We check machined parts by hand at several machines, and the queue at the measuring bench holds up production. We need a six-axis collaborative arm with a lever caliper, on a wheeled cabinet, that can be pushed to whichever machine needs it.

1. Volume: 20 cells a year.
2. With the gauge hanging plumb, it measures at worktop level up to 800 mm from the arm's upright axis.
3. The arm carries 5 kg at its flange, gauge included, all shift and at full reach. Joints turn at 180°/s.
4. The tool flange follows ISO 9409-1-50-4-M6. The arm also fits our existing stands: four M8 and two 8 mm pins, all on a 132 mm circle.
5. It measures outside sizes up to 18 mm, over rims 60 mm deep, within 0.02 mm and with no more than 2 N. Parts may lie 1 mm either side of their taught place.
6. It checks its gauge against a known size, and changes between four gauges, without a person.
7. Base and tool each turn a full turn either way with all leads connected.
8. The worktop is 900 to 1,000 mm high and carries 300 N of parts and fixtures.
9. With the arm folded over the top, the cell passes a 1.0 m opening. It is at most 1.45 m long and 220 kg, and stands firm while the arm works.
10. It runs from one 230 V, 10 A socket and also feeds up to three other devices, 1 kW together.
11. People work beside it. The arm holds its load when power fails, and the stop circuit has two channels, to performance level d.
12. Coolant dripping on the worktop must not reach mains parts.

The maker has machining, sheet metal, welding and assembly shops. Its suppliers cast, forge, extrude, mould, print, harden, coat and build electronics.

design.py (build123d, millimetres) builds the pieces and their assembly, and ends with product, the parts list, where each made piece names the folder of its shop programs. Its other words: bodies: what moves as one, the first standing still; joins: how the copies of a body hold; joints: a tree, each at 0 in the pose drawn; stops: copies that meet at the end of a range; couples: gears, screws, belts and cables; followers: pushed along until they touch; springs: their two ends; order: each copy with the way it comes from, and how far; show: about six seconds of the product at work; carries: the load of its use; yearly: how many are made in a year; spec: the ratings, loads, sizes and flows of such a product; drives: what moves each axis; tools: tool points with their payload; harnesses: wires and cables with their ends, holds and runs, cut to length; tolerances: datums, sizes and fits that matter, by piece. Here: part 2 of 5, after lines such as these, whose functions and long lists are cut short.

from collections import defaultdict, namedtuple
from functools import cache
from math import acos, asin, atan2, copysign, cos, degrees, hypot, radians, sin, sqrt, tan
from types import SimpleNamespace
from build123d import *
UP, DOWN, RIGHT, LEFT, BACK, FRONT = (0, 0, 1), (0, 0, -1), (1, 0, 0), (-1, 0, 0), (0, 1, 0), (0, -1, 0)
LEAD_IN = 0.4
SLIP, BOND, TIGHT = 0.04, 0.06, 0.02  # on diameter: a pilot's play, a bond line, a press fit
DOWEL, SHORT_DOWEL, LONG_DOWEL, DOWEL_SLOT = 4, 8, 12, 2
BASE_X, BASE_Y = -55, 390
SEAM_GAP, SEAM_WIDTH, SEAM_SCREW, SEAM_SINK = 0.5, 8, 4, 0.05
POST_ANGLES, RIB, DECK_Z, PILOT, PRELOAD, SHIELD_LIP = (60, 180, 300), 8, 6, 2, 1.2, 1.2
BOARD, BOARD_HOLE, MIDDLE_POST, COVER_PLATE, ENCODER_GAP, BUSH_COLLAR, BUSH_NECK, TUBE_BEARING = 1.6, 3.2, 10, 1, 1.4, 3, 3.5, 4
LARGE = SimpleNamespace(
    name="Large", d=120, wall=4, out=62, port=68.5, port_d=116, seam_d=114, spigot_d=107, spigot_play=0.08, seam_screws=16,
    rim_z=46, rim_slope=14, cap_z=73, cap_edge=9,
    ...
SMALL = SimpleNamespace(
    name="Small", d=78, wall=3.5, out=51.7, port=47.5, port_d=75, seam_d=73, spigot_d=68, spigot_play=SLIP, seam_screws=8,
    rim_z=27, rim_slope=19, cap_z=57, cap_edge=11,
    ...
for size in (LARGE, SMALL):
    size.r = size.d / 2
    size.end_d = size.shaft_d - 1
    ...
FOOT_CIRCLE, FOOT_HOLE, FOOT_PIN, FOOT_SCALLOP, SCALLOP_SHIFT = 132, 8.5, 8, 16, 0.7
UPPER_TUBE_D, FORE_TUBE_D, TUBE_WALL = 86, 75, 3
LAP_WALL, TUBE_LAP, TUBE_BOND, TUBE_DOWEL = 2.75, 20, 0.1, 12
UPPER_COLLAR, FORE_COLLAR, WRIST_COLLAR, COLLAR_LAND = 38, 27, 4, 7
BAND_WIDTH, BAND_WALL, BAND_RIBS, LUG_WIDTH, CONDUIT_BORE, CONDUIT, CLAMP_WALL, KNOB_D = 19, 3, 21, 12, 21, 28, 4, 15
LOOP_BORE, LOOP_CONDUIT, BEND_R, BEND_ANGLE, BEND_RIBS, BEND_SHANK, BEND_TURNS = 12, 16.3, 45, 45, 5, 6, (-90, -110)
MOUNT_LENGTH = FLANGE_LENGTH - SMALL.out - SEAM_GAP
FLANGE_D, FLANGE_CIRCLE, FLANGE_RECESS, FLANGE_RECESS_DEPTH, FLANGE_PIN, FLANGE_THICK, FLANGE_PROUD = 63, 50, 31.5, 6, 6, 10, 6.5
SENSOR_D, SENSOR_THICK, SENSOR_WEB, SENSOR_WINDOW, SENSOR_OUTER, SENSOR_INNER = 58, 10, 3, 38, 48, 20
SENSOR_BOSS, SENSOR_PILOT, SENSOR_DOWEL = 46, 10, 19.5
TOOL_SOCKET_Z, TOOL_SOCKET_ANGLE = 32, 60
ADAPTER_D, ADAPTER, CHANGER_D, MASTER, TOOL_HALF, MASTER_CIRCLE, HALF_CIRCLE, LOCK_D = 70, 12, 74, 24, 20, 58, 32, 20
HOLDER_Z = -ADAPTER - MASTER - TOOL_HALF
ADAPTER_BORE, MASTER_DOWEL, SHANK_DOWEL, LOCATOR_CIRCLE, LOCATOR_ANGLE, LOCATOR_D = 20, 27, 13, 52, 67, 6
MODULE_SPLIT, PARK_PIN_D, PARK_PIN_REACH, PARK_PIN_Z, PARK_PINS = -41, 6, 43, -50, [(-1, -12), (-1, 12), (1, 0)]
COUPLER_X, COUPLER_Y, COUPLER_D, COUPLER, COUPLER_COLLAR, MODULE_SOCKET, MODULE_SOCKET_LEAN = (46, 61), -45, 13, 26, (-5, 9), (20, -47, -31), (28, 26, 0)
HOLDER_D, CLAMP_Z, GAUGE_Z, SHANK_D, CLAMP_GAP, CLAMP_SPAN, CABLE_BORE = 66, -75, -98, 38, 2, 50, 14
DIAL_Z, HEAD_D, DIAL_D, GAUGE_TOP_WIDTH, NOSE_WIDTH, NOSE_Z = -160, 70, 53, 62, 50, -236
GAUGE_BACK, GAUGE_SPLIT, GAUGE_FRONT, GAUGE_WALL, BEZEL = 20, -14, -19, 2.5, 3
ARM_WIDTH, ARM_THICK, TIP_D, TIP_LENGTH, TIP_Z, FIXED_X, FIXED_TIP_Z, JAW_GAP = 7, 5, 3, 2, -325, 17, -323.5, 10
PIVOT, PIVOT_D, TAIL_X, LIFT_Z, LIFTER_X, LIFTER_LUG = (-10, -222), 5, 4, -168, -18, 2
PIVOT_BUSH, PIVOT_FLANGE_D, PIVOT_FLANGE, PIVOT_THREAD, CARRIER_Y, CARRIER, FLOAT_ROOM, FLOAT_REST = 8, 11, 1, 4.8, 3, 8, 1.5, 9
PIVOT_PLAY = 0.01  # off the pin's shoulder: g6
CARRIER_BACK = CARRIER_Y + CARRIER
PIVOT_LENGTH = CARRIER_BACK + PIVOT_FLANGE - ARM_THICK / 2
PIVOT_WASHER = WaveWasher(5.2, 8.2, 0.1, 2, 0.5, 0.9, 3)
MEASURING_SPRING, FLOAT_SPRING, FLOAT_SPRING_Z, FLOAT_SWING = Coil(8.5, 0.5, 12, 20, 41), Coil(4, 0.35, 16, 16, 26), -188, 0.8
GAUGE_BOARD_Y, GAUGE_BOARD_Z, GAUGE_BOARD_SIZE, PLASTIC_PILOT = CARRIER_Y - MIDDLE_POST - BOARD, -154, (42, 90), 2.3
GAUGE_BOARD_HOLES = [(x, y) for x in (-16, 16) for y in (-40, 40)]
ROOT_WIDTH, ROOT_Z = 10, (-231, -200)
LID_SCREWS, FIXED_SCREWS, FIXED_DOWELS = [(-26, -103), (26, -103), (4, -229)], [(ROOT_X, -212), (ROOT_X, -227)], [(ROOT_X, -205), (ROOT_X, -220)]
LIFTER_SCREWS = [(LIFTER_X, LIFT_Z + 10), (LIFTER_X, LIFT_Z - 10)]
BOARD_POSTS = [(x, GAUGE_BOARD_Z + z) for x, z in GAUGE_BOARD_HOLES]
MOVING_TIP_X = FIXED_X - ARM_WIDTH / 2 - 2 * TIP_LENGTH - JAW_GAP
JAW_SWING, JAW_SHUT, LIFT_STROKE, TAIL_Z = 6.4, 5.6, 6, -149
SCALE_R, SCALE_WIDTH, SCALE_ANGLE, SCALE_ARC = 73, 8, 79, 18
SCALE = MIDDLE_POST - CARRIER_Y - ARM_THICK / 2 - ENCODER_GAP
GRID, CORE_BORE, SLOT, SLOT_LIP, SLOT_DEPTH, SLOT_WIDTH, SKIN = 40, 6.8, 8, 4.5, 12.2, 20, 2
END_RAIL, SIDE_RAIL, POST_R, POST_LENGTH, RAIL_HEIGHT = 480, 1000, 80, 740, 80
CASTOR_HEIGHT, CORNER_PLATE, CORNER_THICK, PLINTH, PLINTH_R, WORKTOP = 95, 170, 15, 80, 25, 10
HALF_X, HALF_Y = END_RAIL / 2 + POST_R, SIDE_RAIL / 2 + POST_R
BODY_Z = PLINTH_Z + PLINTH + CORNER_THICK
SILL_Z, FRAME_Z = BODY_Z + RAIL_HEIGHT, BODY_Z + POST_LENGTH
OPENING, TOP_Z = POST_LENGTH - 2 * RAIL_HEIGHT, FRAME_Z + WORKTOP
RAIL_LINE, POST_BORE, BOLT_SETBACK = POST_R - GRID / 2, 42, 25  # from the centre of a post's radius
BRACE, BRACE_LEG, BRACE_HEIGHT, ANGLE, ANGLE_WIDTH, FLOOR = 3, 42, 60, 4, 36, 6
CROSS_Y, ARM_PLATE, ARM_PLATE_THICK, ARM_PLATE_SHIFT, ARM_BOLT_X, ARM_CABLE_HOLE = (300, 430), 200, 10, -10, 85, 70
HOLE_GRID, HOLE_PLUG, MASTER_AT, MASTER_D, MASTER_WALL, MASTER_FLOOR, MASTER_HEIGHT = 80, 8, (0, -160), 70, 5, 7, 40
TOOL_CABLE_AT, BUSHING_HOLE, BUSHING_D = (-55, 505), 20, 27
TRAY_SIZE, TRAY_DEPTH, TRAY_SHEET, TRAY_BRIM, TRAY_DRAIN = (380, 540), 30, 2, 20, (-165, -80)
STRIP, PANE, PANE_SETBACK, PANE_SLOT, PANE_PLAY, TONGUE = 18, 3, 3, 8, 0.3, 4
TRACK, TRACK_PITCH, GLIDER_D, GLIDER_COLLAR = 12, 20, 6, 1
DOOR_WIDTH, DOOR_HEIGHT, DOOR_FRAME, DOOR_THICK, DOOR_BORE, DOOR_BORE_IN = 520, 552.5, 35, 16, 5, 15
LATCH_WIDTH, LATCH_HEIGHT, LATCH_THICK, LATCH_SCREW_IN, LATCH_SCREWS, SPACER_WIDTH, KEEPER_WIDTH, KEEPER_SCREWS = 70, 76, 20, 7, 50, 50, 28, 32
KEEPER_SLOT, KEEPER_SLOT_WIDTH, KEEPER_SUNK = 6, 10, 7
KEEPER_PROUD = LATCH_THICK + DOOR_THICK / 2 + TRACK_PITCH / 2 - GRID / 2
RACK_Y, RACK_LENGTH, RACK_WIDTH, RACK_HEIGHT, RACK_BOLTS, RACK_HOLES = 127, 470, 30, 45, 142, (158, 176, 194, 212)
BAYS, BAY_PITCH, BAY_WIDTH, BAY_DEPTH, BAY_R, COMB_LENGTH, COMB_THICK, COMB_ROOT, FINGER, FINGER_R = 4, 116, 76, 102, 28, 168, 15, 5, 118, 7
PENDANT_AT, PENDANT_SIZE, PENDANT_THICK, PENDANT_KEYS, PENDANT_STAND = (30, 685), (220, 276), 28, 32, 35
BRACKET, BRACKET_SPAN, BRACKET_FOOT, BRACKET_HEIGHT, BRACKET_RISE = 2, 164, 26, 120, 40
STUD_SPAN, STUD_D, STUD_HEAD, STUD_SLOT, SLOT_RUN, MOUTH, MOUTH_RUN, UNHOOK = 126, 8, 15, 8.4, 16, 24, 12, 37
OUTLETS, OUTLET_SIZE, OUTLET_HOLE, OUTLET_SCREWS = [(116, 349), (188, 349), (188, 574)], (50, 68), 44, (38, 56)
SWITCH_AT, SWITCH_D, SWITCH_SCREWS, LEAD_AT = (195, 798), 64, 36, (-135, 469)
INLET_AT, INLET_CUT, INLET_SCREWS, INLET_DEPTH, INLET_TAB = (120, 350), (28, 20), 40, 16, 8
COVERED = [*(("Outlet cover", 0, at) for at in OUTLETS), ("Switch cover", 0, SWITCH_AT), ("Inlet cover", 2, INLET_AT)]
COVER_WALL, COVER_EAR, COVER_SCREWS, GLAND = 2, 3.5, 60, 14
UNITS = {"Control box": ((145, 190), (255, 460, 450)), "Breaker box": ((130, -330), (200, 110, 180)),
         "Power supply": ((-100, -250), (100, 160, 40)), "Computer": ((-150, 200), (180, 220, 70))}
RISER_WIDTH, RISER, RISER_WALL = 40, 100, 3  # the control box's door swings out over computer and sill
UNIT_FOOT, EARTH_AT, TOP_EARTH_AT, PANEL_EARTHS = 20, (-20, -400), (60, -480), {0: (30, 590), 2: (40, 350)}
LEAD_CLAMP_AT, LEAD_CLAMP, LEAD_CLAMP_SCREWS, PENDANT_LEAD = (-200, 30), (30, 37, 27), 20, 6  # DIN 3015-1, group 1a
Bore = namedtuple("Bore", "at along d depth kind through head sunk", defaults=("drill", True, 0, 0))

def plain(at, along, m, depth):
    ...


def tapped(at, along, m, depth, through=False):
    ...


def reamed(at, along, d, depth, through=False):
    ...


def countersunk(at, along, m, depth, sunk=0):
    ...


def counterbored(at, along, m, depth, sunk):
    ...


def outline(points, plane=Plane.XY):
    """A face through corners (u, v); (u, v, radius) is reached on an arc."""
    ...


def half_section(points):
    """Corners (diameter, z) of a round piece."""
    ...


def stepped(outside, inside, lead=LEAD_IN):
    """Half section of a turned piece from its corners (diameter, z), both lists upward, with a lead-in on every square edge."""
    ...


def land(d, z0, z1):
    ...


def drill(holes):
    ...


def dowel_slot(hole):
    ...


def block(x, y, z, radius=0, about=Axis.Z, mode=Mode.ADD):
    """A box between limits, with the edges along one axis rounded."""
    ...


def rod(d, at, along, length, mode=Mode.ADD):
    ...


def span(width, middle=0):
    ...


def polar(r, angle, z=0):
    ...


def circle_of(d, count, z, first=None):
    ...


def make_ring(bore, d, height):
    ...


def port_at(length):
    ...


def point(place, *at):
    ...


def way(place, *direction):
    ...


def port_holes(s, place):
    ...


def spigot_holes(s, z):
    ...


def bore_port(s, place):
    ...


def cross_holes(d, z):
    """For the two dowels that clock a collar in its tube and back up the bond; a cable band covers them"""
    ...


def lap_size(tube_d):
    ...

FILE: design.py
def collar_holes(s, tube_d, length):
    return spigot_holes(s, 0) + cross_holes(lap_size(tube_d), length + TUBE_DOWEL)


def make_flared_collar(tube_d, length):
    """Bonded and pinned into a link's tube, and screwed into a large port."""
    lap_d, top = lap_size(tube_d), length + TUBE_LAP
    with BuildPart() as collar:
        revolve(stepped([*land(LARGE.spigot_d - LARGE.spigot_play, 0.2 - SEAM_WIDTH, 0), *land(LARGE.port_d, 0, COLLAR_LAND), (tube_d, length, 1.2 * length),
                         *land(lap_d, length, top)],
                        land(LARGE.spigot_d - 20, 0.2 - SEAM_WIDTH, COLLAR_LAND) + land(lap_d - 6, length - 6, top)), Axis.Z)
        drill(collar_holes(LARGE, tube_d, length))
    return collar.part


def make_wrist_collar():
    top = WRIST_COLLAR + TUBE_LAP
    with BuildPart() as collar:
        revolve(stepped(land(SMALL.spigot_d - SMALL.spigot_play, 0.2 - SEAM_WIDTH, 0) + land(FORE_TUBE_D, 0, WRIST_COLLAR)
                        + land(lap_size(FORE_TUBE_D), WRIST_COLLAR, top),
                        land(SMALL.spigot_d - 20, 0.2 - SEAM_WIDTH, 0) + land(FORE_TUBE_D - 12, 8, top)), Axis.Z)
        drill(collar_holes(SMALL, FORE_TUBE_D, WRIST_COLLAR))
    return collar.part


def link_tube_holes(d, length):
    return cross_holes(d, TUBE_DOWEL) + cross_holes(d, length - TUBE_DOWEL)


def make_link_tube(d, length):
    seat, deep = d - 2 * LAP_WALL, TUBE_LAP + 1
    with BuildPart() as tube:
        revolve(half_section([*land(d, length, 0), (seat + 2 * LEAD_IN, 0), *land(seat, LEAD_IN, deep), *land(d - 2 * TUBE_WALL, deep, length - deep),
                              *land(seat, length - deep, length - LEAD_IN), (seat + 2 * LEAD_IN, length)]), Axis.Z)
        drill(link_tube_holes(d, length))
    return tube.part


ELBOW_BEND, ELBOW_BORE = LARGE.port - SEAM_WIDTH, LARGE.spigot_d - 3
ELBOW_PORTS = [Pos(0, 0, LARGE.port), port_at(LARGE.port)]


def elbow_bend(d):
    with BuildPart() as body:
        with BuildSketch(Plane.XY.offset(ELBOW_BEND)):
            Circle(d / 2)
        revolve(axis=Axis((ELBOW_BEND, 0, ELBOW_BEND), FRONT), revolution_arc=90)
    return body.part


def make_elbow():
    with BuildPart() as elbow:
        add(elbow_bend(LARGE.port_d))
        for port in ELBOW_PORTS:
            rod(LARGE.seam_d, port.position, way(port, *DOWN), SEAM_WIDTH)
        add(elbow_bend(ELBOW_BORE), mode=Mode.SUBTRACT)
        for port in ELBOW_PORTS:
            bore_port(LARGE, port)
    return elbow.part


def band_holes(band):
    """For the strap's screw, and for the knob of the conduit's clamp."""
    lug = Rot(0, 0, band.lug)
    return [plain(point(lug, band.tube / 2 + BAND_WALL + 5, LUG_WIDTH / 2, 0), way(lug, *FRONT), 4, LUG_WIDTH),
            plain((band.reach + LUG_WIDTH / 2, band.knob * (CONDUIT / 2 + CLAMP_WALL + 5), 0), LEFT, 4, LUG_WIDTH)]


def make_band(band):
    """A ribbed, slit strap round the tube. On its pedestal stands a clamp with a springy bow for a hinge, which a knob draws onto the conduit."""
    r, ring = band.tube / 2, CONDUIT / 2 + CLAMP_WALL
    with BuildPart() as strap:
        with BuildSketch():
            Circle(r + BAND_WALL)
            Polygon((r - 8, -22), (r + 8, -13), (band.reach, -13), (band.reach, 13), (r + 8, 13), (r - 8, 22), align=None)
            with Locations((band.reach, 0)):
                Circle(ring)
        extrude(amount=BAND_WIDTH / 2, both=True)
        chamfer(strap.faces().filter_by(Axis.Z).edges(), 1)
        with BuildSketch():
            with PolarLocations(r + BAND_WALL, BAND_RIBS, band.lug + 20, 320, endpoint=True):
                Rectangle(2, 3)
        extrude(amount=BAND_WIDTH / 2 - 2, both=True)
        with Locations(Rot(0, 0, band.lug)):
            block((r, r + BAND_WALL + 10), span(LUG_WIDTH), span(LUG_WIDTH), 2, Axis.Y)
            block((0, 2 * r), span(2), span(BAND_WIDTH), mode=Mode.SUBTRACT)
        with Locations(Pos(band.reach, 0) * Rot(0, 0, 90 * band.knob)):
            block((ring - 2, ring + 10), span(LUG_WIDTH), span(LUG_WIDTH), 2, Axis.Y)
            rod(6 + 2 * BAND_WALL, (-ring, 0, -BAND_WIDTH / 2), UP, BAND_WIDTH)  # hinge
            rod(6, (-ring, 0, -BAND_WIDTH / 2), UP, BAND_WIDTH, Mode.SUBTRACT)
            block((-ring, ring + 10), span(1.5), span(BAND_WIDTH), mode=Mode.SUBTRACT)
            Cylinder(CONDUIT / 2, BAND_WIDTH, mode=Mode.SUBTRACT)
        Cylinder(r, BAND_WIDTH, mode=Mode.SUBTRACT)
        drill(band_holes(band))
    return strap.part


def along_bend(angle):
    return Pos(BEND_R, 0) * Rot(0, angle, 0) * Pos(-BEND_R, 0)


def make_conduit_bend():
    with BuildPart() as bend:
        with BuildSketch():
            Circle(CONDUIT / 2 - 2.5)
            Circle(LOOP_CONDUIT / 2 + 0.5, mode=Mode.SUBTRACT)
        revolve(axis=Axis((BEND_R, 0, 0), BACK), revolution_arc=BEND_ANGLE)
        revolve(stepped(land(CONDUIT, -BEND_SHANK, 2), land(LOOP_CONDUIT + 3, -BEND_SHANK, 2)), Axis.Z)
        for k in range(1, BEND_RIBS + 1):
            bore, top = (LOOP_CONDUIT, 6) if k == BEND_RIBS else (LOOP_CONDUIT + 3, 2)
            rib = Solid.revolve(stepped(land(CONDUIT, -2, top), land(bore, -2, top), 1).face(), 360, Axis.Z)
            add(along_bend(BEND_ANGLE * k / BEND_RIBS) * rib)
    return bend.part


def make_clamp_knob():
    with BuildPart() as knob:
        rod(KNOB_D, (0, 0, 6), UP, 10)
        fillet(knob.edges().filter_by(GeomType.CIRCLE), 3)
        with PolarLocations(KNOB_D / 2 + 0.8, 10):
            rod(3, (0, 0, 6), UP, 10, Mode.SUBTRACT)
        revolve(stepped(land(4, -16, 0) + land(8, 0, 8), land(0, -16, 8)), Axis.Z)
    return knob.part


# ---------------------------------------------------------------- Tool flange and change coupling
SENSOR_Z = FLANGE_THICK + SENSOR_THICK
TOOL_SOCKET_HOLE = reamed(polar(SMALL.port_d / 2, TOOL_SOCKET_ANGLE, TOOL_SOCKET_Z), polar(-1, TOOL_SOCKET_ANGLE), 8, 7, True)


def sensor_web_holes():
    return [plain(at, DOWN, 3, SENSOR_WEB) for at in circle_of(SENSOR_OUTER, 4, SENSOR_Z + SENSOR_WEB)]


def dowel_hole(x, y, z, along, depth=SHORT_DOWEL / 2):
    return reamed((x, y, z), along, DOWEL, depth + 0.5)


WEB_DOWEL = reamed((SENSOR_OUTER / 2, 0, SENSOR_Z + SENSOR_WEB), DOWN, DOWEL, SENSOR_WEB, True)
FLANGE_DOWEL = dowel_hole(-SENSOR_DOWEL, 0, FLANGE_THICK, DOWN)
ADAPTER_DOWEL = dowel_hole(-MASTER_DOWEL, 0, -ADAPTER, UP)
HOLDER_DOWELS = [dowel_hole(0, HALF_CIRCLE / 2, HOLDER_Z, DOWN), dowel_hole(-SHANK_DOWEL, 0, CLAMP_Z, UP)]


def facing(hole, **more):
    """The same dowel's hole in the other piece."""
    return hole._replace(along=tuple(-Vector(hole.along)), **more)


def make_sensor_housing():
    seam, web, room = MOUNT_LENGTH - SEAM_WIDTH, SENSOR_Z + SENSOR_WEB, FLANGE_D + 1
    with BuildPart() as cup:
        revolve(stepped([(SMALL.port_d - 5, FLANGE_PROUD), *land(SMALL.port_d, FLANGE_PROUD + 2.5, seam), *land(SMALL.seam_d, seam, MOUNT_LENGTH)],
                        land(room, FLANGE_PROUD, SENSOR_Z) + land(SENSOR_WINDOW, SENSOR_Z, web) + land(room, web, seam)
                        + land(SMALL.spigot_d, seam, MOUNT_LENGTH), 0.3), Axis.Z)
        drill(sensor_web_holes() + port_holes(SMALL, Pos(0, 0, MOUNT_LENGTH)) + [TOOL_SOCKET_HOLE, WEB_DOWEL])
    return cup.part


def sensor_threads():
    return ([tapped(at, DOWN, 3, 6) for at in circle_of(SENSOR_OUTER, 4, SENSOR_Z)]
            + [tapped(at, UP, 4, 7) for at in circle_of(SENSOR_INNER, 4, FLANGE_THICK)])


def make_force_sensor():
    """On each face a pilot centres it, and a dowel in a slot clocks it."""
    low, top = FLANGE_THICK - PILOT - 1, SENSOR_Z + PILOT
    with BuildPart() as sensor:
        revolve(stepped(land(SENSOR_PILOT - SLIP / 2, low, FLANGE_THICK) + land(SENSOR_BOSS, FLANGE_THICK, FLANGE_THICK + 1)
                        + land(SENSOR_D, FLANGE_THICK + 1, SENSOR_Z) + land(SENSOR_WINDOW - SLIP / 2, SENSOR_Z, top), land(0, low, top)), Axis.Z)
        drill(sensor_threads())
        dowel_slot(facing(FLANGE_DOWEL))
        dowel_slot(dowel_hole(SENSOR_OUTER / 2, 0, SENSOR_Z, DOWN, SHORT_DOWEL - SENSOR_WEB))
    return sensor.part


def flange_sensor_holes():
    return [countersunk(at, UP, 4, FLANGE_THICK - FLANGE_RECESS_DEPTH) for at in circle_of(SENSOR_INNER, 4, FLANGE_RECESS_DEPTH)]


def flange_tool_holes():
    return [tapped(at, UP, 6, FLANGE_THICK, True) for at in circle_of(FLANGE_CIRCLE, 4, 0)] + [reamed((FLANGE_CIRCLE / 2, 0, 0), UP, FLANGE_PIN, 6)]


def make_tool_flange():
    with BuildPart() as flange:
        revolve(stepped(land(FLANGE_D, 0, FLANGE_THICK), land(FLANGE_RECESS, 0, FLANGE_RECESS_DEPTH) + land(SENSOR_PILOT, FLANGE_RECESS_DEPTH, FLANGE_THICK)), Axis.Z)
        drill(flange_sensor_holes() + flange_tool_holes() + [FLANGE_DOWEL])
    return flange.part


def adapter_holes():
    return [counterbored(at, UP, 6, ADAPTER, 7) for at in circle_of(FLANGE_CIRCLE, 4, -ADAPTER)]


def adapter_fixings():
    return ([tapped(at, UP, 4, ADAPTER, True) for at in circle_of(MASTER_CIRCLE, 4, -ADAPTER, 22)]
            + [reamed((FLANGE_CIRCLE / 2, 0, -ADAPTER), UP, FLANGE_PIN, ADAPTER, True), ADAPTER_DOWEL])


def make_adapter():
    with BuildPart() as adapter:
        revolve(stepped(land(ADAPTER_D, -ADAPTER, 0) + land(FLANGE_RECESS - SLIP, 0, 4), land(ADAPTER_BORE, -ADAPTER, 4)), Axis.Z)
        drill(adapter_holes() + adapter_fixings())
    return adapter.part


def master_holes():
    return [counterbored(at, UP, 4, MASTER, 7) for at in circle_of(MASTER_CIRCLE, 4, -ADAPTER - MASTER, 22)]


MODULE_SCREWS = (-7, 2, 11)
CHANGER_SOCKETS = [Pos(x, COUPLER_Y, COUPLER_COLLAR[1]) for x in COUPLER_X] + [Pos(MODULE_SOCKET) * Rot(*MODULE_SOCKET_LEAN)]


def make_changer_master():
    face, top = -ADAPTER - MASTER, PILOT - ADAPTER
    with BuildPart() as master:
        revolve(stepped(land(LOCK_D, face - 10, face) + land(CHANGER_D, face, -ADAPTER), land(0, face - 10, -ADAPTER), 1.5), Axis.Z)
        revolve(stepped(land(ADAPTER_BORE - SLIP / 2, face, top), land(0, face, top)), Axis.Z)
        locator = half_section([(0, -7), (LOCATOR_D - 3, -7), *land(LOCATOR_D, -3, 0), (0, 0)])
        with Locations(circle_of(LOCATOR_CIRCLE, 2, face, LOCATOR_ANGLE)):
            add(Solid.revolve(locator.face(), 360, Axis.Z))  # pins that clock the tool half
        block((-14, 18), (-52, -38), (MODULE_SPLIT, 0), 3, Axis.Y)  # signal module
        block((-10, 14), (-40, -30), (face + 3, -ADAPTER - 3))
        low, high = COUPLER_COLLAR
        rod(9, (10, COUPLER_Y, (low + high) / 2), RIGHT, COUPLER_X[1] - 10)  # stem and collars for the leads' couplers
        collar = Solid.make_cylinder(COUPLER_D / 2 + 0.5, high - low)
        with Locations([(x, COUPLER_Y, low) for x in COUPLER_X]):
            add(collar.fillet(2, collar.edges().filter_by(GeomType.CIRCLE)))
        slant = way(CHANGER_SOCKETS[2], *UP)
        rod(COUPLER_D + 1, MODULE_SOCKET, slant, COUPLER, Mode.SUBTRACT)  # the lock sensors' socket leans out of the module's corner
        rod(COUPLER_D - 1, MODULE_SOCKET, -Vector(slant), 7.5)
        block((-9, 13), (-53, -51), (-14, -8), 1, Axis.Y, Mode.SUBTRACT)
        for x in MODULE_SCREWS:
            for z in (-26, -36):
                rod(4, (x, -52, z), BACK, 1, Mode.SUBTRACT)
        for place in CHANGER_SOCKETS:
            rod(8, place.position, way(place, *DOWN), 6.5, Mode.SUBTRACT)
        drill(master_holes())
        dowel_slot(facing(ADAPTER_DOWEL))
    return master.part


def make_changer_coupler():
    with BuildPart() as coupler:
        rod(COUPLER_D, (0, 0, 0), DOWN, COUPLER)
        fillet(coupler.faces().sort_by(Axis.Z)[0].edges(), 4)
        chamfer(coupler.faces().sort_by(Axis.Z)[-1].edges(), 1)
    return coupler.part


def tool_half_holes():
    return [counterbored(at, DOWN, 4, TOOL_HALF, 8) for at in circle_of(HALF_CIRCLE, 4, HOLDER_Z + TOOL_HALF)]


def make_changer_tool_half():
    top = HOLDER_Z + TOOL_HALF
    with BuildPart() as half:
        revolve(stepped(land(CHANGER_D, HOLDER_Z, top), land(0, HOLDER_Z, top - 11) + land(LOCK_D + SLIP, top - 11, top), 1.5), Axis.Z)
        revolve(stepped(land(CABLE_BORE - SLIP / 2, HOLDER_Z - PILOT, HOLDER_Z + 1), land(0, HOLDER_Z - PILOT, HOLDER_Z + 1)), Axis.Z)
        block((-14, 14.5), (-52, -38), (-54, MODULE_SPLIT), 3, Axis.Y)  # its half of the signal module
        block((-10, 10), (-40, -30), (-52, MODULE_SPLIT - 2))
        for x in MODULE_SCREWS:
            rod(4, (x, -52, -46), BACK, 1, Mode.SUBTRACT)
        pin = stepped(land(PARK_PIN_D, CHANGER_D / 2 - 5, PARK_PIN_REACH), land(0, CHANGER_D / 2 - 5, PARK_PIN_REACH), 0.8)
        with Locations([Pos(0, y, PARK_PIN_Z) * Rot(0, 90 * side, 0) for side, y in PARK_PINS]):
            add(Solid.revolve(pin.face(), 360, Axis.Z))  # it hangs in the rack by these pins
        locators = [reamed(at, DOWN, LOCATOR_D + SLIP / 2, 8) for at in circle_of(LOCATOR_CIRCLE, 2, top, LOCATOR_ANGLE)]
        drill(tool_half_holes() + locators)
        dowel_slot(facing(HOLDER_DOWELS[0]))
    return half.part


def holder_top_holes():
    return [tapped(at, DOWN, 4, 9.5) for at in circle_of(HALF_CIRCLE, 4, HOLDER_Z)]


def holder_clamp_holes():
    return [tapped((-CLAMP_GAP / 2, y, (CLAMP_Z + GAUGE_Z) / 2), LEFT, 4, 10) for y in span(CLAMP_SPAN)]


def make_gauge_holder():
    with BuildPart() as holder:
        revolve(stepped(land(HOLDER_D, GAUGE_Z, HOLDER_Z), land(SHANK_D, GAUGE_Z, CLAMP_Z) + land(CABLE_BORE, CLAMP_Z, HOLDER_Z)), Axis.Z)
        block((-CLAMP_GAP / 2, HOLDER_D), span(2 * HOLDER_D), (GAUGE_Z, CLAMP_Z), mode=Mode.SUBTRACT)
        drill(holder_top_holes() + holder_clamp_holes() + HOLDER_DOWELS)
    return holder.part


def holder_cap_holes():
    return [counterbored((HOLDER_D / 2, y, (CLAMP_Z + GAUGE_Z) / 2), LEFT, 4, HOLDER_D / 2 - CLAMP_GAP / 2, 22) for y in span(CLAMP_SPAN)]


def make_holder_cap():
    with BuildPart() as cap:
        revolve(stepped(land(HOLDER_D, GAUGE_Z, CLAMP_Z - 0.5), land(SHANK_D, GAUGE_Z, CLAMP_Z - 0.5)), Axis.Z)
        split(bisect_by=Plane.YZ.offset(CLAMP_GAP / 2), keep=Keep.TOP)
        drill(holder_cap_holes())
    return cap.part


# ---------------------------------------------------------------- Lever caliper
def at_depth(y):
    return Plane.XZ.offset(-y)


def gauge_outline(y, inset=0):
    top, head = GAUGE_TOP_WIDTH / 2 - inset, HEAD_D / 2 - inset
    with BuildSketch(at_depth(y)) as shape:
        Polygon((-top, GAUGE_Z - inset), (2 - head, DIAL_Z), (head - 2, DIAL_Z), (top, GAUGE_Z - inset), align=None)
        with Locations((0, DIAL_Z)):
            Circle(head)
            Rectangle(NOSE_WIDTH - 2 * inset, DIAL_Z - NOSE_Z - inset, align=(Align.CENTER, Align.MAX))
        fillet(shape.vertices().filter_by(lambda v: abs(v.Y - DIAL_Z) > 1), 6 - inset)
    return shape.sketch


FLOAT_SEAT = reamed((0, CARRIER_BACK + PIVOT_LENGTH - PIVOT_FLANGE, DIAL_Z), FRONT, PIVOT_BUSH, CARRIER, True)
SHANK_HOLE = dowel_hole(-SHANK_DOWEL, 0, CLAMP_Z - 1, DOWN, LONG_DOWEL - SHORT_DOWEL / 2)


def make_gauge_case():
    floor, seat = GAUGE_BACK - GAUGE_WALL, TAIL_X + ARM_WIDTH / 2 + MEASURING_SPRING.fitted
    right, give = FIXED_X + ARM_WIDTH / 2, (DIAL_Z - NOSE_Z) * tan(radians(FLOAT_SWING))
    with BuildPart() as case:
        extrude(gauge_outline(GAUGE_BACK), GAUGE_BACK - GAUGE_SPLIT, dir=FRONT)
        fillet(case.faces().sort_by(Axis.Y)[-1].edges(), 3)
        extrude(gauge_outline(floor, GAUGE_WALL), GAUGE_BACK - GAUGE_SPLIT, dir=FRONT, mode=Mode.SUBTRACT)
        rod(SHANK_D, (0, 0, GAUGE_Z), UP, CLAMP_Z - GAUGE_Z - 1)
        chamfer(case.faces().sort_by(Axis.Z)[-1].edges(), 1)
        rod(CABLE_BORE, (0, 0, CLAMP_Z), DOWN, CLAMP_Z - GAUGE_Z + 4, Mode.SUBTRACT)
        for x, z in LID_SCREWS:
            rod(8, (x, GAUGE_SPLIT, z), BACK, floor - GAUGE_SPLIT + 1)
        rod(2 * PIVOT_BUSH, (0, CARRIER_BACK + 0.5, DIAL_Z), BACK, floor - CARRIER_BACK)  # the frame's bearing and its ribs
        block(span(2), (CARRIER_BACK + 1, floor + 1), (NOSE_Z + 10, DIAL_Z))
        block((0, HEAD_D / 2 - 2), (CARRIER_BACK + 1, floor + 1), span(2, DIAL_Z))
        rod(PIVOT_FLANGE_D + 1, FLOAT_SEAT.at, BACK, GAUGE_WALL, Mode.SUBTRACT)
        block((seat, seat + 5.5), (-5, floor + 1), span(10, LIFT_Z))  # spring seat and its peg
        rod(MEASURING_SPRING.d - 2, (seat, 0, LIFT_Z), LEFT, 5)
        block((-19, -4), (GAUGE_SPLIT, CARRIER_Y), span(8, NOSE_Z), mode=Mode.SUBTRACT)
        block((FLOAT_REST, right + give), (GAUGE_SPLIT, CARRIER_Y + 0.5), span(10, NOSE_Z), mode=Mode.SUBTRACT)  # its side ends the frame's swing
        block((LID_SCREWS[2][0], FLOAT_REST), (CARRIER_Y + 1, floor + 1), span(3, ROOT_Z[0] + 3))  # the frame rests against this lug
        drill([Bore((x, GAUGE_SPLIT, z), BACK, PLASTIC_PILOT, 10, through=False) for x, z in LID_SCREWS] + [FLOAT_SEAT, SHANK_HOLE])
    return case.part


def lid_holes():
    return [Bore((x, GAUGE_FRONT, z), BACK, 3.2, GAUGE_SPLIT - GAUGE_FRONT, "counterbore", True, 6, 2.5) for x, z in LID_SCREWS]


def make_gauge_lid():
    with BuildPart() as lid:
        extrude(gauge_outline(GAUGE_SPLIT), GAUGE_SPLIT - GAUGE_FRONT, dir=FRONT)
        fillet(lid.faces().sort_by(Axis.Y)[0].edges(), 2)
        rod(HEAD_D - 5, (0, GAUGE_FRONT, DIAL_Z), FRONT, BEZEL)
        chamfer(lid.faces().sort_by(Axis.Y)[0].edges(), 2)
        rod(DIAL_D + 0.6, (0, GAUGE_SPLIT, DIAL_Z), FRONT, 10, Mode.SUBTRACT)
        rod(11, (PIVOT[0], GAUGE_SPLIT, PIVOT[1]), BACK, -GAUGE_SPLIT - ARM_THICK / 2 - 0.5)  # stands clear, and takes a knock on the arms
        drill(lid_holes())
    return lid.part


def gauge_frame_holes():
    return ([reamed((*PIVOT, CARRIER), DOWN, PIVOT_BUSH, CARRIER, True)] + [reamed((*at, CARRIER), DOWN, DOWEL, CARRIER, True) for at in FIXED_DOWELS]
            + [tapped((*at, CARRIER), DOWN, 3, CARRIER, True) for at in FIXED_SCREWS + LIFTER_SCREWS + BOARD_POSTS] + [tapped((0, DIAL_Z, CARRIER), DOWN, 4, CARRIER, True)])


FRAME_EDGE = NOSE_WIDTH / 2 - GAUGE_WALL - FLOAT_ROOM
FLOAT_SPRING_HOLE = Bore((FRAME_EDGE, FLOAT_SPRING_Z, CARRIER / 2), LEFT, FLOAT_SPRING.d + 0.5, FLOAT_SPRING.fitted - FLOAT_ROOM, through=False)


def make_gauge_frame():
    """Drawn flat, as the arms are. The lifter and the measuring spring lie in its waist, and the board's wires pass between its horns"""
    edge, low, top, fork = FRAME_EDGE, ROOT_Z[0], GAUGE_BOARD_Z + GAUGE_BOARD_SIZE[1] / 2, DIAL_Z + 12
    horn = [(edge, top), (11, top), (11, top - 10), (15.5, top - 13), (15.5, fork)]
    with BuildPart() as frame:
        with BuildSketch() as blank:
            add(outline([(-17, low), (-2.5, low), (-2.5, low + 8), (FLOAT_REST, low + 8), (FLOAT_REST, low), (edge, low),
                         (edge, LIFT_Z - 4), (1.5, LIFT_Z - 4), (1.5, LIFT_Z + 4), (edge, LIFT_Z + 4), *horn, *((-x, z) for x, z in horn[::-1]),
                         (-edge, fork), (-edge - 2, fork - 4), (-edge - 2, LIFT_Z + 6), (-7.5, LIFT_Z + 6), (-7.5, LIFT_Z - 6), (-edge - 2, LIFT_Z - 6),
                         (-edge - 2, LIFT_Z - 12), (-edge, LIFT_Z - 16), (-edge, ROOT_Z[1])]))
            fillet(blank.vertices(), 1.5)
        extrude(amount=CARRIER)
        drill(gauge_frame_holes() + [FLOAT_SPRING_HOLE])
    return frame.part


def make_pivot_bush():
    """Its plain end is at z = 0. It is pressed in on an m6 mandrel, which keeps its bore from closing beyond H8."""
    neck = PIVOT_LENGTH - PIVOT_FLANGE
    with BuildPart() as bush:
        revolve(stepped(land(PIVOT_BUSH + 2 * TIGHT, 0, neck) + land(PIVOT_FLANGE_D, neck, PIVOT_LENGTH), land(PIVOT_D + 0.02, 0, PIVOT_LENGTH), 0.2), Axis.Z)
    return bush.part


def make_pivot_pin():
    """A shoulder screw: its shoulder seats at z = 0, and a wave washer under its head takes up the end play."""
    head = PIVOT_LENGTH + PIVOT_WASHER.fitted
    with BuildPart() as pin:
        revolve(stepped(land(4, -PIVOT_THREAD, 0) + land(PIVOT_D - PIVOT_PLAY, 0, head) + land(9, head, head + 4), land(0, -PIVOT_THREAD, head + 4)), Axis.Z)
        with BuildSketch(Plane.XY.offset(head + 4)):
            RegularPolygon(1.5, 6, major_radius=False)
        extrude(amount=-2.5, mode=Mode.SUBTRACT)
    return pin.part


def pivot_hole():
    return tapped((*PIVOT, ARM_THICK), DOWN, 4, ARM_THICK, True)


def scale_outline():
    inner, outer = span(SCALE_WIDTH, SCALE_R)
    first, last = span(SCALE_ARC, SCALE_ANGLE)
    with BuildSketch() as arc:
        with Locations(PIVOT):
            add(outline([polar(inner, first, inner), polar(outer, first)[:2], polar(outer, last, -outer), polar(inner, last)[:2]]))
        fillet(arc.vertices(), 1)
    return arc.sketch


def make_gauge_scale():
    """Bonded to the moving arm's tail, flush with its edges"""
    with BuildPart() as strip:
        extrude(scale_outline(), SCALE, dir=UP)
    return strip.part


def make_moving_arm():
    """Drawn flat: x as on the gauge, y for the gauge's z."""
    left, right = span(ARM_WIDTH, TAIL_X)
    with BuildPart() as arm:
        with BuildSketch() as blank:
            add(outline([(left, TAIL_Z), (left, -184), (PIVOT[0] - 5, PIVOT[1] + 1), (-16, -239), (-37, -246), (-25, TIP_Z - 2.5),
                         (MOVING_TIP_X, TIP_Z - 2.5), (MOVING_TIP_X, TIP_Z + 2.5), (-19.5, TIP_Z + 2.5), (-29, -251), (-9, -244),
                         (PIVOT[0] + 5, PIVOT[1] - 1), (right, -186), (right, TAIL_Z)]))
            fillet(blank.vertices().filter_by(lambda v: v.Y > TIP_Z + 5 or v.X < MOVING_TIP_X - 1), 3)
            add(scale_outline())
            with Locations((right, LIFT_Z)):
                RectangleRounded(8, 4, 1)  # peg for the spring
        extrude(amount=ARM_THICK)
        drill([pivot_hole()])
    return arm.part


def fixed_arm_holes():
    return [plain((*at, ARM_THICK), DOWN, 3, ARM_THICK) for at in FIXED_SCREWS]

def fixed_arm_dowels():
    return [reamed((*at, ARM_THICK), DOWN, DOWEL, ARM_THICK, True) for at in FIXED_DOWELS]


def make_fixed_arm():
    left, right = span(ARM_WIDTH, FIXED_X)
    with BuildPart() as arm:
        with BuildSketch() as blank:
            add(outline([(right - ROOT_WIDTH, ROOT_Z[1]), (right - ROOT_WIDTH, ROOT_Z[0]), (left, ROOT_Z[0]), (left, NOSE_Z - 2), (-4, NOSE_Z - 2),
                         (-4, NOSE_Z - 9), (left, NOSE_Z - 11), (left, TIP_Z - 3), (right, TIP_Z - 3), (right, ROOT_Z[1])]))
            fillet(blank.vertices(), 1.2)
        extrude(amount=ARM_THICK)
        drill(fixed_arm_holes() + fixed_arm_dowels())
    return arm.part


def make_contact_tip():
    with BuildPart() as tip:
        revolve(half_section([(0, 0), *land(TIP_D, 0, TIP_LENGTH - TIP_D / 2), (0, TIP_LENGTH, -TIP_D / 2)]), Axis.Z)
    return tip.part


def lifter_holes():
    return [plain((x, CARRIER_Y - LIFTER_LUG, z), BACK, 3, LIFTER_LUG) for x, z in LIFTER_SCREWS]


def make_lifter():
    with BuildPart() as case:
        block((LIFTER_X - 11, LIFTER_X + 10), (-4, 8), span(11, LIFT_Z), 1, Axis.X)
        block(span(8, LIFTER_X), (CARRIER_Y - LIFTER_LUG, CARRIER_Y), span(28, LIFT_Z), 2, Axis.Y)
        rod(3.1, (LIFTER_X + 10, 0, LIFT_Z), LEFT, 20.5, Mode.SUBTRACT)
        drill(lifter_holes())
    return case.part


def make_lifter_rod():
    with BuildPart() as pusher:
        rod(3, (TAIL_X - ARM_WIDTH / 2, 0, LIFT_Z), LEFT, 22.5)
        fillet(pusher.faces().sort_by(Axis.X)[-1].edges(), 1.2)
    return pusher.part


def make_coil(spring):
    return make_ring(spring.d - 2 * spring.wire, spring.d, spring.fitted)


def make_gauge_board():
    with BuildPart() as board:
        block(span(GAUGE_BOARD_SIZE[0]), span(GAUGE_BOARD_SIZE[1]), (0, BOARD), 3)
        drill(Bore((x, y, 0), UP, BOARD_HOLE, BOARD) for x, y in GAUGE_BOARD_HOLES)
    return board.part


def make_display():
    with BuildPart() as display:
        rod(DIAL_D, (0, GAUGE_BOARD_Y, DIAL_Z), FRONT, GAUGE_BOARD_Y - GAUGE_FRONT + BEZEL - 1)
    return display.part


def make_setting_master():
    """Hardened, and its wall ground outside and inside in one holding"""
    with BuildPart() as cup:
        revolve(stepped(land(MASTER_D, 0, MASTER_HEIGHT), land(0, 0, MASTER_FLOOR) + land(MASTER_D - 2 * MASTER_WALL, MASTER_FLOOR, MASTER_HEIGHT)), Axis.Z)
        fillet(cup.edges().filter_by(GeomType.CIRCLE).filter_by_position(Axis.Z, *span(1, MASTER_FLOOR)), 1)
        drill([plain((0, 0, 0), UP, 8, MASTER_FLOOR)])
    return cup.part


# ---------------------------------------------------------------- Profiles. Each lies along z, with its outer face toward -y.
def groove(closed=False):
    """A T-slot in the face y = 0, reaching toward +y; a closed one keeps a skin."""
    side = [(SLOT_WIDTH / 2, SKIN)] if closed else [(SLOT / 2, -1), (SLOT / 2, SLOT_LIP), (SLOT_WIDTH / 2, SLOT_LIP)]
    side += [(SLOT_WIDTH / 2, 7), (5, SLOT_DEPTH)]
    return outline(side + [(-x, y) for x, y in side[::-1]])


@cache
def rail_section(depth, grooved):
    """Two cells high along x; grooved opens the slots of the outer face."""
    cells = span(GRID) if depth > GRID else (0,)
    with BuildSketch() as section:
        RectangleRounded(RAIL_HEIGHT, depth, 1.5)
        for x in span(GRID):
            add(Pos(x, -depth / 2) * groove(not grooved), mode=Mode.SUBTRACT)
            add(Pos(x, depth / 2) * Rot(0, 0, 180) * groove(), mode=Mode.SUBTRACT)
            for y in cells:
                add(Pos(2 * x, y) * Rot(0, 0, copysign(90, x)) * groove(depth > GRID and x > 0), mode=Mode.SUBTRACT)
                with Locations((x, y)):
                    Circle(CORE_BORE / 2, mode=Mode.SUBTRACT)
        RectangleRounded(14, depth - 6, 2, mode=Mode.SUBTRACT)
        if depth > GRID:
            RectangleRounded(depth - 6, 14, 2, mode=Mode.SUBTRACT)
            RectangleRounded(38, 38, 2, rotation=45, mode=Mode.SUBTRACT)
    return section.sketch


def make_rail(length, grooved=False):
    with BuildPart() as rail:
        extrude(rail_section(GRID, grooved), length / 2, both=True)
    return rail.part


def plinth_beam_holes(rail):
    return [plain((-PLINTH / 2, GRID / 2, z), RIGHT, 8, PLINTH) for z in span(rail - 2 * BOLT_SETBACK)]


def make_plinth_beam(rail):
    with BuildPart() as beam:
        extrude(rail_section(PLINTH, False), rail / 2 + GRID, both=True)
        drill(plinth_beam_holes(rail))
    return beam.part


# A corner's pieces have their origin under the centre of the post's radius, with +x and +y outward.
def rounded_corner(width):
    outer = POST_R + GRID
    return outline([(outer - width, outer - width), (outer, outer - width), (outer, outer - PLINTH_R), (outer - PLINTH_R, outer, -PLINTH_R), (outer - width, outer)])


def plinth_corner_holes():
    return [tapped((POST_R + k, POST_R - k, 0), UP, 8, 18) for k in span(GRID)]


def plinth_corner_section():
    with BuildSketch() as section:
        add(rounded_corner(PLINTH))
        with Locations((POST_R, POST_R)):
            RectangleRounded(PLINTH - 8, 22, 3, mode=Mode.SUBTRACT)
            RectangleRounded(22, PLINTH - 8, 3, mode=Mode.SUBTRACT)
            with GridLocations(GRID, GRID, 2, 2):
                Circle(CORE_BORE / 2, mode=Mode.SUBTRACT)
    return section.sketch


def make_plinth_corner():
    with BuildPart() as corner:
        extrude(plinth_corner_section(), PLINTH, dir=UP)
        drill(plinth_corner_holes())
    return corner.part


def corner_bolt_holes(line):
    return [plain((line, -BOLT_SETBACK, 0), UP, 8, CORNER_THICK), plain((-BOLT_SETBACK, line, 0), UP, 8, CORNER_THICK)]


def sunk_bolt_holes(line):
    return [counterbored(hole.at, UP, 8, CORNER_THICK, 9.5) for hole in corner_bolt_holes(line)]


def corner_screw_holes():
    return [countersunk(hole.at, UP, 8, CORNER_THICK, 0.2) for hole in plinth_corner_holes()]


def castor_plate_holes():
    return sunk_bolt_holes(RAIL_LINE) + sunk_bolt_holes(RAIL_LINE + GRID) + corner_screw_holes() + [tapped((POST_R, POST_R, 0), UP, 12, CORNER_THICK, True)]


POST_SCREW_HOLE = countersunk((POST_BORE, POST_BORE, 0), UP, 8, CORNER_THICK, 0.2)


def corner_cover_holes():
    return corner_bolt_holes(RAIL_LINE) + [POST_SCREW_HOLE, tapped((-BOLT_SETBACK, -BOLT_SETBACK, 0), UP, 6, CORNER_THICK, True)]


def make_corner_plate(holes):
    with BuildPart() as plate:
        extrude(rounded_corner(CORNER_PLATE), CORNER_THICK, dir=UP)
        drill(holes)
    return plate.part


def post_section():
    with BuildSketch() as section:
        add(outline([(GRID, 0), (POST_R, 0), (0, POST_R, -POST_R), (0, GRID)]))
        for place in (Pos(RAIL_LINE, 0), Pos(0, RAIL_LINE) * Rot(0, 0, -90), Pos(GRID / 2, GRID / 2) * Rot(0, 0, -45)):
            add(place * groove(), mode=Mode.SUBTRACT)
        void = [(41, 4), (46, 4), (46, 9), (53, 16), (62, 16), (64, 21), (73, 21), (68, 34), (57, 50), (45, 34), (37, 26), (36, 10)]
        add(outline(void), mode=Mode.SUBTRACT)
        add(outline([(y, x) for x, y in void[::-1]]), mode=Mode.SUBTRACT)
        with Locations((POST_BORE, POST_BORE)):
            Circle(CORE_BORE / 2, mode=Mode.SUBTRACT)
    return section.sketch


def post_holes(keeper):
    ends = [tapped((POST_BORE, POST_BORE, -POST_LENGTH / 2), UP, 8, 23), tapped((POST_BORE, POST_BORE, POST_LENGTH / 2), DOWN, 8, 23)]
    face = sqrt(POST_R ** 2 - (KEEPER_WIDTH / 2) ** 2)
    return ends + [tapped((face, KEEPER_WIDTH / 2, z), LEFT, 5, 10) for z in span(KEEPER_SCREWS) if keeper]


def make_post(keeper=False):
    with BuildPart() as post:
        extrude(post_section(), POST_LENGTH / 2, both=True)
        drill(post_holes(keeper))
    return post.part


def brace_holes():
    inner, chord = GRID - BRACE, GRID / 2 - BRACE / sqrt(2)
    return ([plain((inner, -BOLT_SETBACK, z), RIGHT, 8, BRACE) for z in span(GRID)] + [plain((-BOLT_SETBACK, inner, z), BACK, 8, BRACE) for z in span(GRID)]
            + [plain((chord, chord, 0), polar(1, 45), 8, BRACE)])


def make_corner_brace():
    """Ties two rails to their post from inside"""
    inner, shift = GRID - BRACE, BRACE * tan(radians(22.5))
    with BuildPart() as brace:
        with BuildSketch() as section:
            add(outline([(GRID, -BRACE_LEG), (GRID, 0), (0, GRID), (-BRACE_LEG, GRID), (-BRACE_LEG, inner), (-shift, inner), (inner, -shift), (inner, -BRACE_LEG)]))
            fillet(section.vertices().filter_by(lambda v: abs(v.X + v.Y - GRID) < 0.01), 2 * BRACE)
            fillet(section.vertices().filter_by(lambda v: abs(v.X + v.Y - inner + shift) < 0.01), BRACE)
        extrude(amount=BRACE_HEIGHT / 2, both=True)
        drill(brace_holes())
    return brace.part


def angle_holes():
    return [plain((BOLT_SETBACK, ANGLE, 0), FRONT, 8, ANGLE), plain((ANGLE, BOLT_SETBACK, 0), LEFT, 8, ANGLE)]


def make_angle_bracket():
    with BuildPart() as bracket:
        extrude(outline([(0, 0), (GRID, 0), (GRID, ANGLE), (ANGLE, ANGLE), (ANGLE, GRID), (0, GRID)]), ANGLE_WIDTH / 2, both=True)
        drill(angle_holes())
    return bracket.part


def make_panel_strip(length):
    """Its tongue stands in a profile's groove at -x; the panel stands in its slot at +x."""
    run, pane = span(length), PANE_SETBACK - GRID / 2 + PANE / 2
    with BuildPart() as strip:
        block((0, STRIP), (0.5 - GRID / 2, 7), run, 1)
        block((-TONGUE, 1), span(SLOT - 0.2), run, 0.5)
        block((STRIP - PANE_SLOT, STRIP), span(PANE + PANE_PLAY, pane), run, mode=Mode.SUBTRACT)
        block((SKIN, STRIP - SKIN), (pane + 4, 5), run, 1, mode=Mode.SUBTRACT)
    return strip.part


def make_door_track():
    """Its T-foot slides into a rail's groove from the end"""
    run, neck = span(SIDE_RAIL), SLOT_LIP + 0.2
    with BuildPart() as track:
        block((0, TRACK), span(GRID - 1), run, 1)
        block((-neck, 1), span(SLOT - 0.3), run)
        block((-neck - SKIN, -neck), span(SLOT + 5), run, 0.5)
        for y in span(TRACK_PITCH):
            block((4, TRACK), span(GLIDER_D + 0.4, y), run, mode=Mode.SUBTRACT)
        block((3, TRACK - 3), span(7), run, 1, mode=Mode.SUBTRACT)
    return track.part


def door_section():
    """The door's edge is at x = 0."""
    with BuildSketch() as section:
        RectangleRounded(DOOR_FRAME, DOOR_THICK, 1, align=(Align.MIN, Align.CENTER))
        with Locations((DOOR_FRAME, 0)):
            Rectangle(2 * PANE_SLOT, PANE + PANE_PLAY, mode=Mode.SUBTRACT)
        with Locations((DOOR_BORE_IN, 0)):
            Circle(DOOR_BORE / 2, mode=Mode.SUBTRACT)
    return section.sketch


def stile_holes():
    return [counterbored((0, 0, z), RIGHT, 6, DOOR_FRAME, 7) for z in span(DOOR_HEIGHT - 2 * DOOR_BORE_IN)]


def latch_holes(y, depth):
    return [plain((LATCH_SCREW_IN, y, z), FRONT, 4, depth) for z in span(LATCH_SCREWS)]


def stile_latch_holes():
    return [counterbored((LATCH_SCREW_IN, DOOR_THICK / 2, z), FRONT, 4, DOOR_THICK, 4.5) for z in span(LATCH_SCREWS)]


def make_door_stile(latch=False):
    with BuildPart() as stile:
        extrude(door_section(), DOOR_HEIGHT / 2, both=True)
        drill(stile_holes() + (stile_latch_holes() if latch else []))
    return stile.part


DOOR_RAIL = DOOR_WIDTH - 2 * DOOR_FRAME


def door_rail_holes():
    return [tapped((DOOR_BORE_IN, 0, -DOOR_RAIL / 2), UP, 6, 14), tapped((DOOR_BORE_IN, 0, DOOR_RAIL / 2), DOWN, 6, 14)]


def make_door_rail():
    with BuildPart() as rail:
        extrude(door_section(), DOOR_RAIL / 2, both=True)
        drill(door_rail_holes())
    return rail.part


def make_glider():
    with BuildPart() as glider:
        revolve(stepped(land(DOOR_BORE + 0.08, -8, 0) + land(12, 0, GLIDER_COLLAR) + land(GLIDER_D, GLIDER_COLLAR, 7), land(0, -8, 7), 0.5), Axis.Z)
    return glider.part


def latch_threads():
    return [tapped((LATCH_SCREW_IN, 0, z), FRONT, 4, 10) for z in span(LATCH_SCREWS)]


def make_latch():
    """Its back is at y = 0, and its nose at -x. The nose's sprung pawl is drawn pulled in, as the release slide holds it"""
    with BuildPart() as latch:
        block((0, LATCH_WIDTH), (-LATCH_THICK, 0), span(LATCH_HEIGHT))
        fillet(latch.edges().filter_by(Axis.Y).group_by(Axis.X)[-1], 14)
        fillet(latch.faces().sort_by(Axis.Y)[0].edges(), 3)
        block((SPACER_WIDTH, LATCH_WIDTH), (-3, 0), span(LATCH_HEIGHT), mode=Mode.SUBTRACT)
        with BuildSketch(Plane.XZ.offset(LATCH_THICK)):  # seam round the release slide, which straddles a tongue of the body
            for inset, mode in ((0, Mode.ADD), (1, Mode.SUBTRACT)):
                side = [(48 + inset, 8 + inset), (27 + inset, 8 + inset), (27 + inset, 32 - inset), (62 - inset, 32 - inset)]
                add(outline([(x, -z) for x, z in side] + side[::-1]), mode=mode)
        extrude(amount=-1, mode=Mode.SUBTRACT)
        block((42, 48), (-LATCH_THICK, 1 - LATCH_THICK), span(16), mode=Mode.SUBTRACT)  # its travel
        block((8, 9), (-LATCH_THICK, 1 - LATCH_THICK), span(LATCH_HEIGHT), mode=Mode.SUBTRACT)  # seam of the nose cap
        block((14, 16), (-LATCH_THICK, 1 - LATCH_THICK), span(18), mode=Mode.SUBTRACT)  # slot to lever the cap off
        rod(7.2, (0, -LATCH_THICK / 2, 0), LEFT, 9)
        chamfer(latch.faces().sort_by(Axis.X)[0].edges(), 1.5)
        drill(latch_threads())
    return latch.part


def make_latch_spacer():
    with BuildPart() as spacer:
        block((0, SPACER_WIDTH), (-TRACK_PITCH, 0), span(LATCH_HEIGHT))
        drill(latch_holes(0, TRACK_PITCH))
    return spacer.part


def keeper_holes():
    return [counterbored((POST_R + KEEPER_PROUD, KEEPER_WIDTH / 2, z), LEFT, 5, KEEPER_PROUD + 3, KEEPER_SUNK) for z in span(KEEPER_SCREWS)]


# The latch's nose goes into the first hole, and its pawl springs out into the second
KEEPER_SOCKET = [Bore((POST_R + KEEPER_PROUD - LATCH_THICK / 2, 0, 0), BACK, 9, 11, through=False), Bore((POST_R, 5.5, 0), RIGHT, 5, 6, through=False)]


def keeper_section():
    front, heel = POST_R + KEEPER_PROUD, sqrt(POST_R ** 2 - KEEPER_WIDTH ** 2)
    return outline([(front, 0), (front, KEEPER_WIDTH - 4), (front - 4, KEEPER_WIDTH, -4), (heel, KEEPER_WIDTH), (POST_R, 0, POST_R)])


def make_keeper():
    with BuildPart() as keeper:
        extrude(keeper_section(), LATCH_HEIGHT / 2, both=True)
        with BuildSketch(Plane.YZ.offset(POST_R + KEEPER_PROUD)):
            with Locations([hole.at[1:] for hole in keeper_holes()]):
                SlotCenterToCenter(KEEPER_SLOT, KEEPER_SLOT_WIDTH, rotation=90)
        extrude(amount=-KEEPER_SUNK, mode=Mode.SUBTRACT)
        drill(keeper_holes() + KEEPER_SOCKET)
    return keeper.part


# ---------------------------------------------------------------- Plates and panels
PANEL_Z = SILL_Z + OPENING / 2
PANE_LAP = PANE_SLOT - 0.4


def on_panel(at, dx=0, dz=0):
    """A place on a wall, on the outer face of the flat panel."""
    return at[0] + dx, at[1] + dz - PANEL_Z, PANE


def outlet_holes():
    return [tapped(on_panel(at, dx, dz), DOWN, 3, PANE, True) for at in OUTLETS for dx in span(OUTLET_SCREWS[0]) for dz in span(OUTLET_SCREWS[1])]


def switch_holes():
    return [countersunk(on_panel(SWITCH_AT, dx), DOWN, 3, PANE) for dx in span(SWITCH_SCREWS)]


BRACKET_SCREWS = [(x, y) for x in span(STUD_SPAN) for y in span(BRACKET_HEIGHT - 30)]


def bracket_panel_holes():
    return [plain(on_panel(PENDANT_AT, x, y + BRACKET_RISE), DOWN, 4, PANE) for x, y in BRACKET_SCREWS]


def inlet_holes():
    return [tapped(on_panel(INLET_AT, dx), DOWN, 3, PANE, True) for dx in span(INLET_SCREWS)]


def cover_threads(wall):
    return [tapped(on_panel(at, 0, dz), DOWN, 3, PANE, True) for _, k, at in COVERED if k == wall for dz in span(COVER_SCREWS)]


def earth_hole(wall):
    return [countersunk(on_panel(PANEL_EARTHS[wall]), DOWN, 4, PANE)]


FLOOR_EARTH, TOP_EARTH = countersunk((*EARTH_AT, 0), UP, 4, FLOOR), countersunk((*TOP_EARTH_AT, WORKTOP), DOWN, 4, WORKTOP, 0.2)


def make_pane(width, height=OPENING, frame=STRIP):
    with BuildPart() as pane:
        block(span(width - 2 * (frame - PANE_LAP)), span(height - 2 * (frame - PANE_LAP)), (0, PANE), 2)
    return pane.part


def make_pendant_panel():
    with BuildPart() as panel:
        add(make_pane(END_RAIL))
        for at, d in [(LEAD_AT, BUSHING_HOLE), (SWITCH_AT, 12)] + [(at, OUTLET_HOLE) for at in OUTLETS]:
            rod(d, on_panel(at), DOWN, PANE, Mode.SUBTRACT)
        drill(outlet_holes() + switch_holes() + bracket_panel_holes() + cover_threads(0) + earth_hole(0))
    return panel.part


def make_inlet_panel():
    x, y, _ = on_panel(INLET_AT)
    with BuildPart() as panel:
        add(make_pane(END_RAIL))
        block(span(INLET_CUT[0], x), span(INLET_CUT[1], y), (0, PANE), 2, mode=Mode.SUBTRACT)  # IEC 60320 C14 inlet
        drill(inlet_holes() + cover_threads(2) + earth_hole(2))
    return panel.part


def unit_holes(name, z):
    (x, y), (width, depth, _) = UNITS[name]
    return [(u, v, z) for u in (span(width - 40, x) if width > 200 else [x]) for v in span(depth + UNIT_FOOT, y)]


def unit_at(name):
    return Pos(0, 0, BODY_Z + FLOOR + RISER * (name == "Control box"))


def unit_screw(name):
    return 8 if name == "Control box" else 5


def riser_holes():
    return [plain((0, RISER / 2, z), FRONT, 8, RISER) for z in span(UNITS["Control box"][1][0] - 40)]


def make_riser():
    with BuildPart() as riser:
        with BuildSketch():
            RectangleRounded(RISER_WIDTH, RISER, RISER_WALL)
            Rectangle(RISER_WIDTH - 2 * RISER_WALL, RISER - 2 * RISER_WALL, mode=Mode.SUBTRACT)
        extrude(amount=UNITS["Control box"][1][0] / 2 - 5, both=True)
        drill(riser_holes())
    return riser.part


def floor_screw_holes():
    return [plain((x, y, FLOOR), DOWN, 6, FLOOR) for x in span(END_RAIL - 2 * BOLT_SETBACK) for y in span(SIDE_RAIL - 2 * BOLT_SETBACK)]


def floor_fixings():
    clamp = [tapped((LEAD_CLAMP_AT[0], y, FLOOR), DOWN, 6, FLOOR, True) for y in span(LEAD_CLAMP_SCREWS, LEAD_CLAMP_AT[1])]
    return [tapped(at, DOWN, unit_screw(name), FLOOR, True) for name in UNITS for at in unit_holes(name, FLOOR)] + clamp + [FLOOR_EARTH]


def make_floor():
    with BuildPart() as floor:
        block(span(END_RAIL + 2 * GRID - 2), span(SIDE_RAIL + 2 * GRID - 2), (0, FLOOR))
        chamfer(floor.edges().filter_by(Axis.Z), GRID)
        drill(floor_screw_holes() + floor_fixings())
    return floor.part


def worktop_post_holes():
    return [countersunk((x, y, WORKTOP), DOWN, 8, WORKTOP, 0.2) for x in span(END_RAIL + 2 * POST_BORE) for y in span(SIDE_RAIL + 2 * POST_BORE)]


def worktop_rail_holes():
    spots = [(x, y) for x in span(END_RAIL + 2 * RAIL_LINE) for y in span(SIDE_RAIL / 2)] + [(0, y) for y in span(SIDE_RAIL + 2 * RAIL_LINE)]
    return [countersunk((x, y, WORKTOP), DOWN, 8, WORKTOP, 0.2) for x, y in spots]


def fixture_holes():
    return [tapped((MASTER_AT[0] + i * HOLE_GRID, MASTER_AT[1] + k * HOLE_GRID, WORKTOP), DOWN, 8, WORKTOP, True) for i in range(-2, 3) for k in range(-3, 4)]


def worktop_holes():
    arm = [plain((x, y, WORKTOP), DOWN, 8, WORKTOP) for x in span(2 * ARM_BOLT_X, BASE_X) for y in CROSS_Y]
    return worktop_post_holes() + worktop_rail_holes() + arm + fixture_holes() + [TOP_EARTH] + drip_tray_threads()


def make_worktop():
    with BuildPart() as top:
        block(span(2 * HALF_X), span(2 * HALF_Y), (0, WORKTOP), POST_R - 2)
        chamfer(top.faces().filter_by(Axis.Z).edges(), LEAD_IN)
        rod(ARM_CABLE_HOLE, (BASE_X, BASE_Y, 0), UP, WORKTOP, Mode.SUBTRACT)
        rod(BUSHING_HOLE, (*TOOL_CABLE_AT, 0), UP, WORKTOP, Mode.SUBTRACT)
        drill(worktop_holes())
    return top.part


def drip_tray_holes():
    return [plain((x, MASTER_AT[1] + 3 * k * HOLE_GRID, -TRAY_SHEET), UP, 3, TRAY_SHEET) for x in span(TRAY_SIZE[0] + TRAY_BRIM, MASTER_AT[0]) for k in (-1, 0, 1)]


def drip_tray_threads():
    """Blind, so that nothing leaks through them"""
    return [tapped((*hole.at[:2], 0), UP, 3, 7) for hole in drip_tray_holes()]


def make_drip_tray():
    """Welded tight from sheet. It hangs under the fixture holes, with its brims against the worktop at z = 0."""
    (width, length), (x, y) = TRAY_SIZE, MASTER_AT
    with BuildPart() as tray:
        block(span(width + 2 * TRAY_BRIM, x), span(length, y), (-TRAY_SHEET, 0))
        block(span(width, x), span(length, y), (-TRAY_DEPTH, 0))
        block(span(width - 2 * TRAY_SHEET, x), span(length - 2 * TRAY_SHEET, y), (TRAY_SHEET - TRAY_DEPTH, 0), mode=Mode.SUBTRACT)
        rod(BUSHING_HOLE, (*TRAY_DRAIN, -TRAY_DEPTH), UP, TRAY_SHEET, Mode.SUBTRACT)
        drill(drip_tray_holes())
    return tray.part


def arm_plate_screw_holes():
    return [countersunk((x, y - BASE_Y, ARM_PLATE_THICK), DOWN, 8, ARM_PLATE_THICK, 0.2) for x in span(2 * ARM_BOLT_X) for y in CROSS_Y]


def arm_plate_holes():
    return (arm_plate_screw_holes() + [tapped(at, DOWN, 8, ARM_PLATE_THICK, True) for at in circle_of(FOOT_CIRCLE, 4, ARM_PLATE_THICK)]
            + [reamed(at, DOWN, FOOT_PIN, ARM_PLATE_THICK, True) for at in circle_of(FOOT_CIRCLE, 2, ARM_PLATE_THICK)])


def make_arm_plate():
    with BuildPart() as plate:
        block(span(ARM_PLATE), span(ARM_PLATE + 10, ARM_PLATE_SHIFT), (0, ARM_PLATE_THICK), 12)
        rod(ARM_CABLE_HOLE, (0, 0, 0), UP, ARM_PLATE_THICK, Mode.SUBTRACT)
        drill(arm_plate_holes())
    return plate.part


# ---------------------------------------------------------------- Gauge rack. Origin on the top rail's upper groove.
BAY_PLACES = [(k - (BAYS - 1) / 2) * BAY_PITCH for k in range(BAYS)]
COMB_SCREWS = [(k / BAYS - 0.5) * (RACK_LENGTH - 20) for k in range(BAYS + 1)]


def rack_bolt_holes():
    return [counterbored((-RACK_WIDTH, y, 0), RIGHT, 8, RACK_WIDTH, 11) for y in span(RACK_BOLTS)]
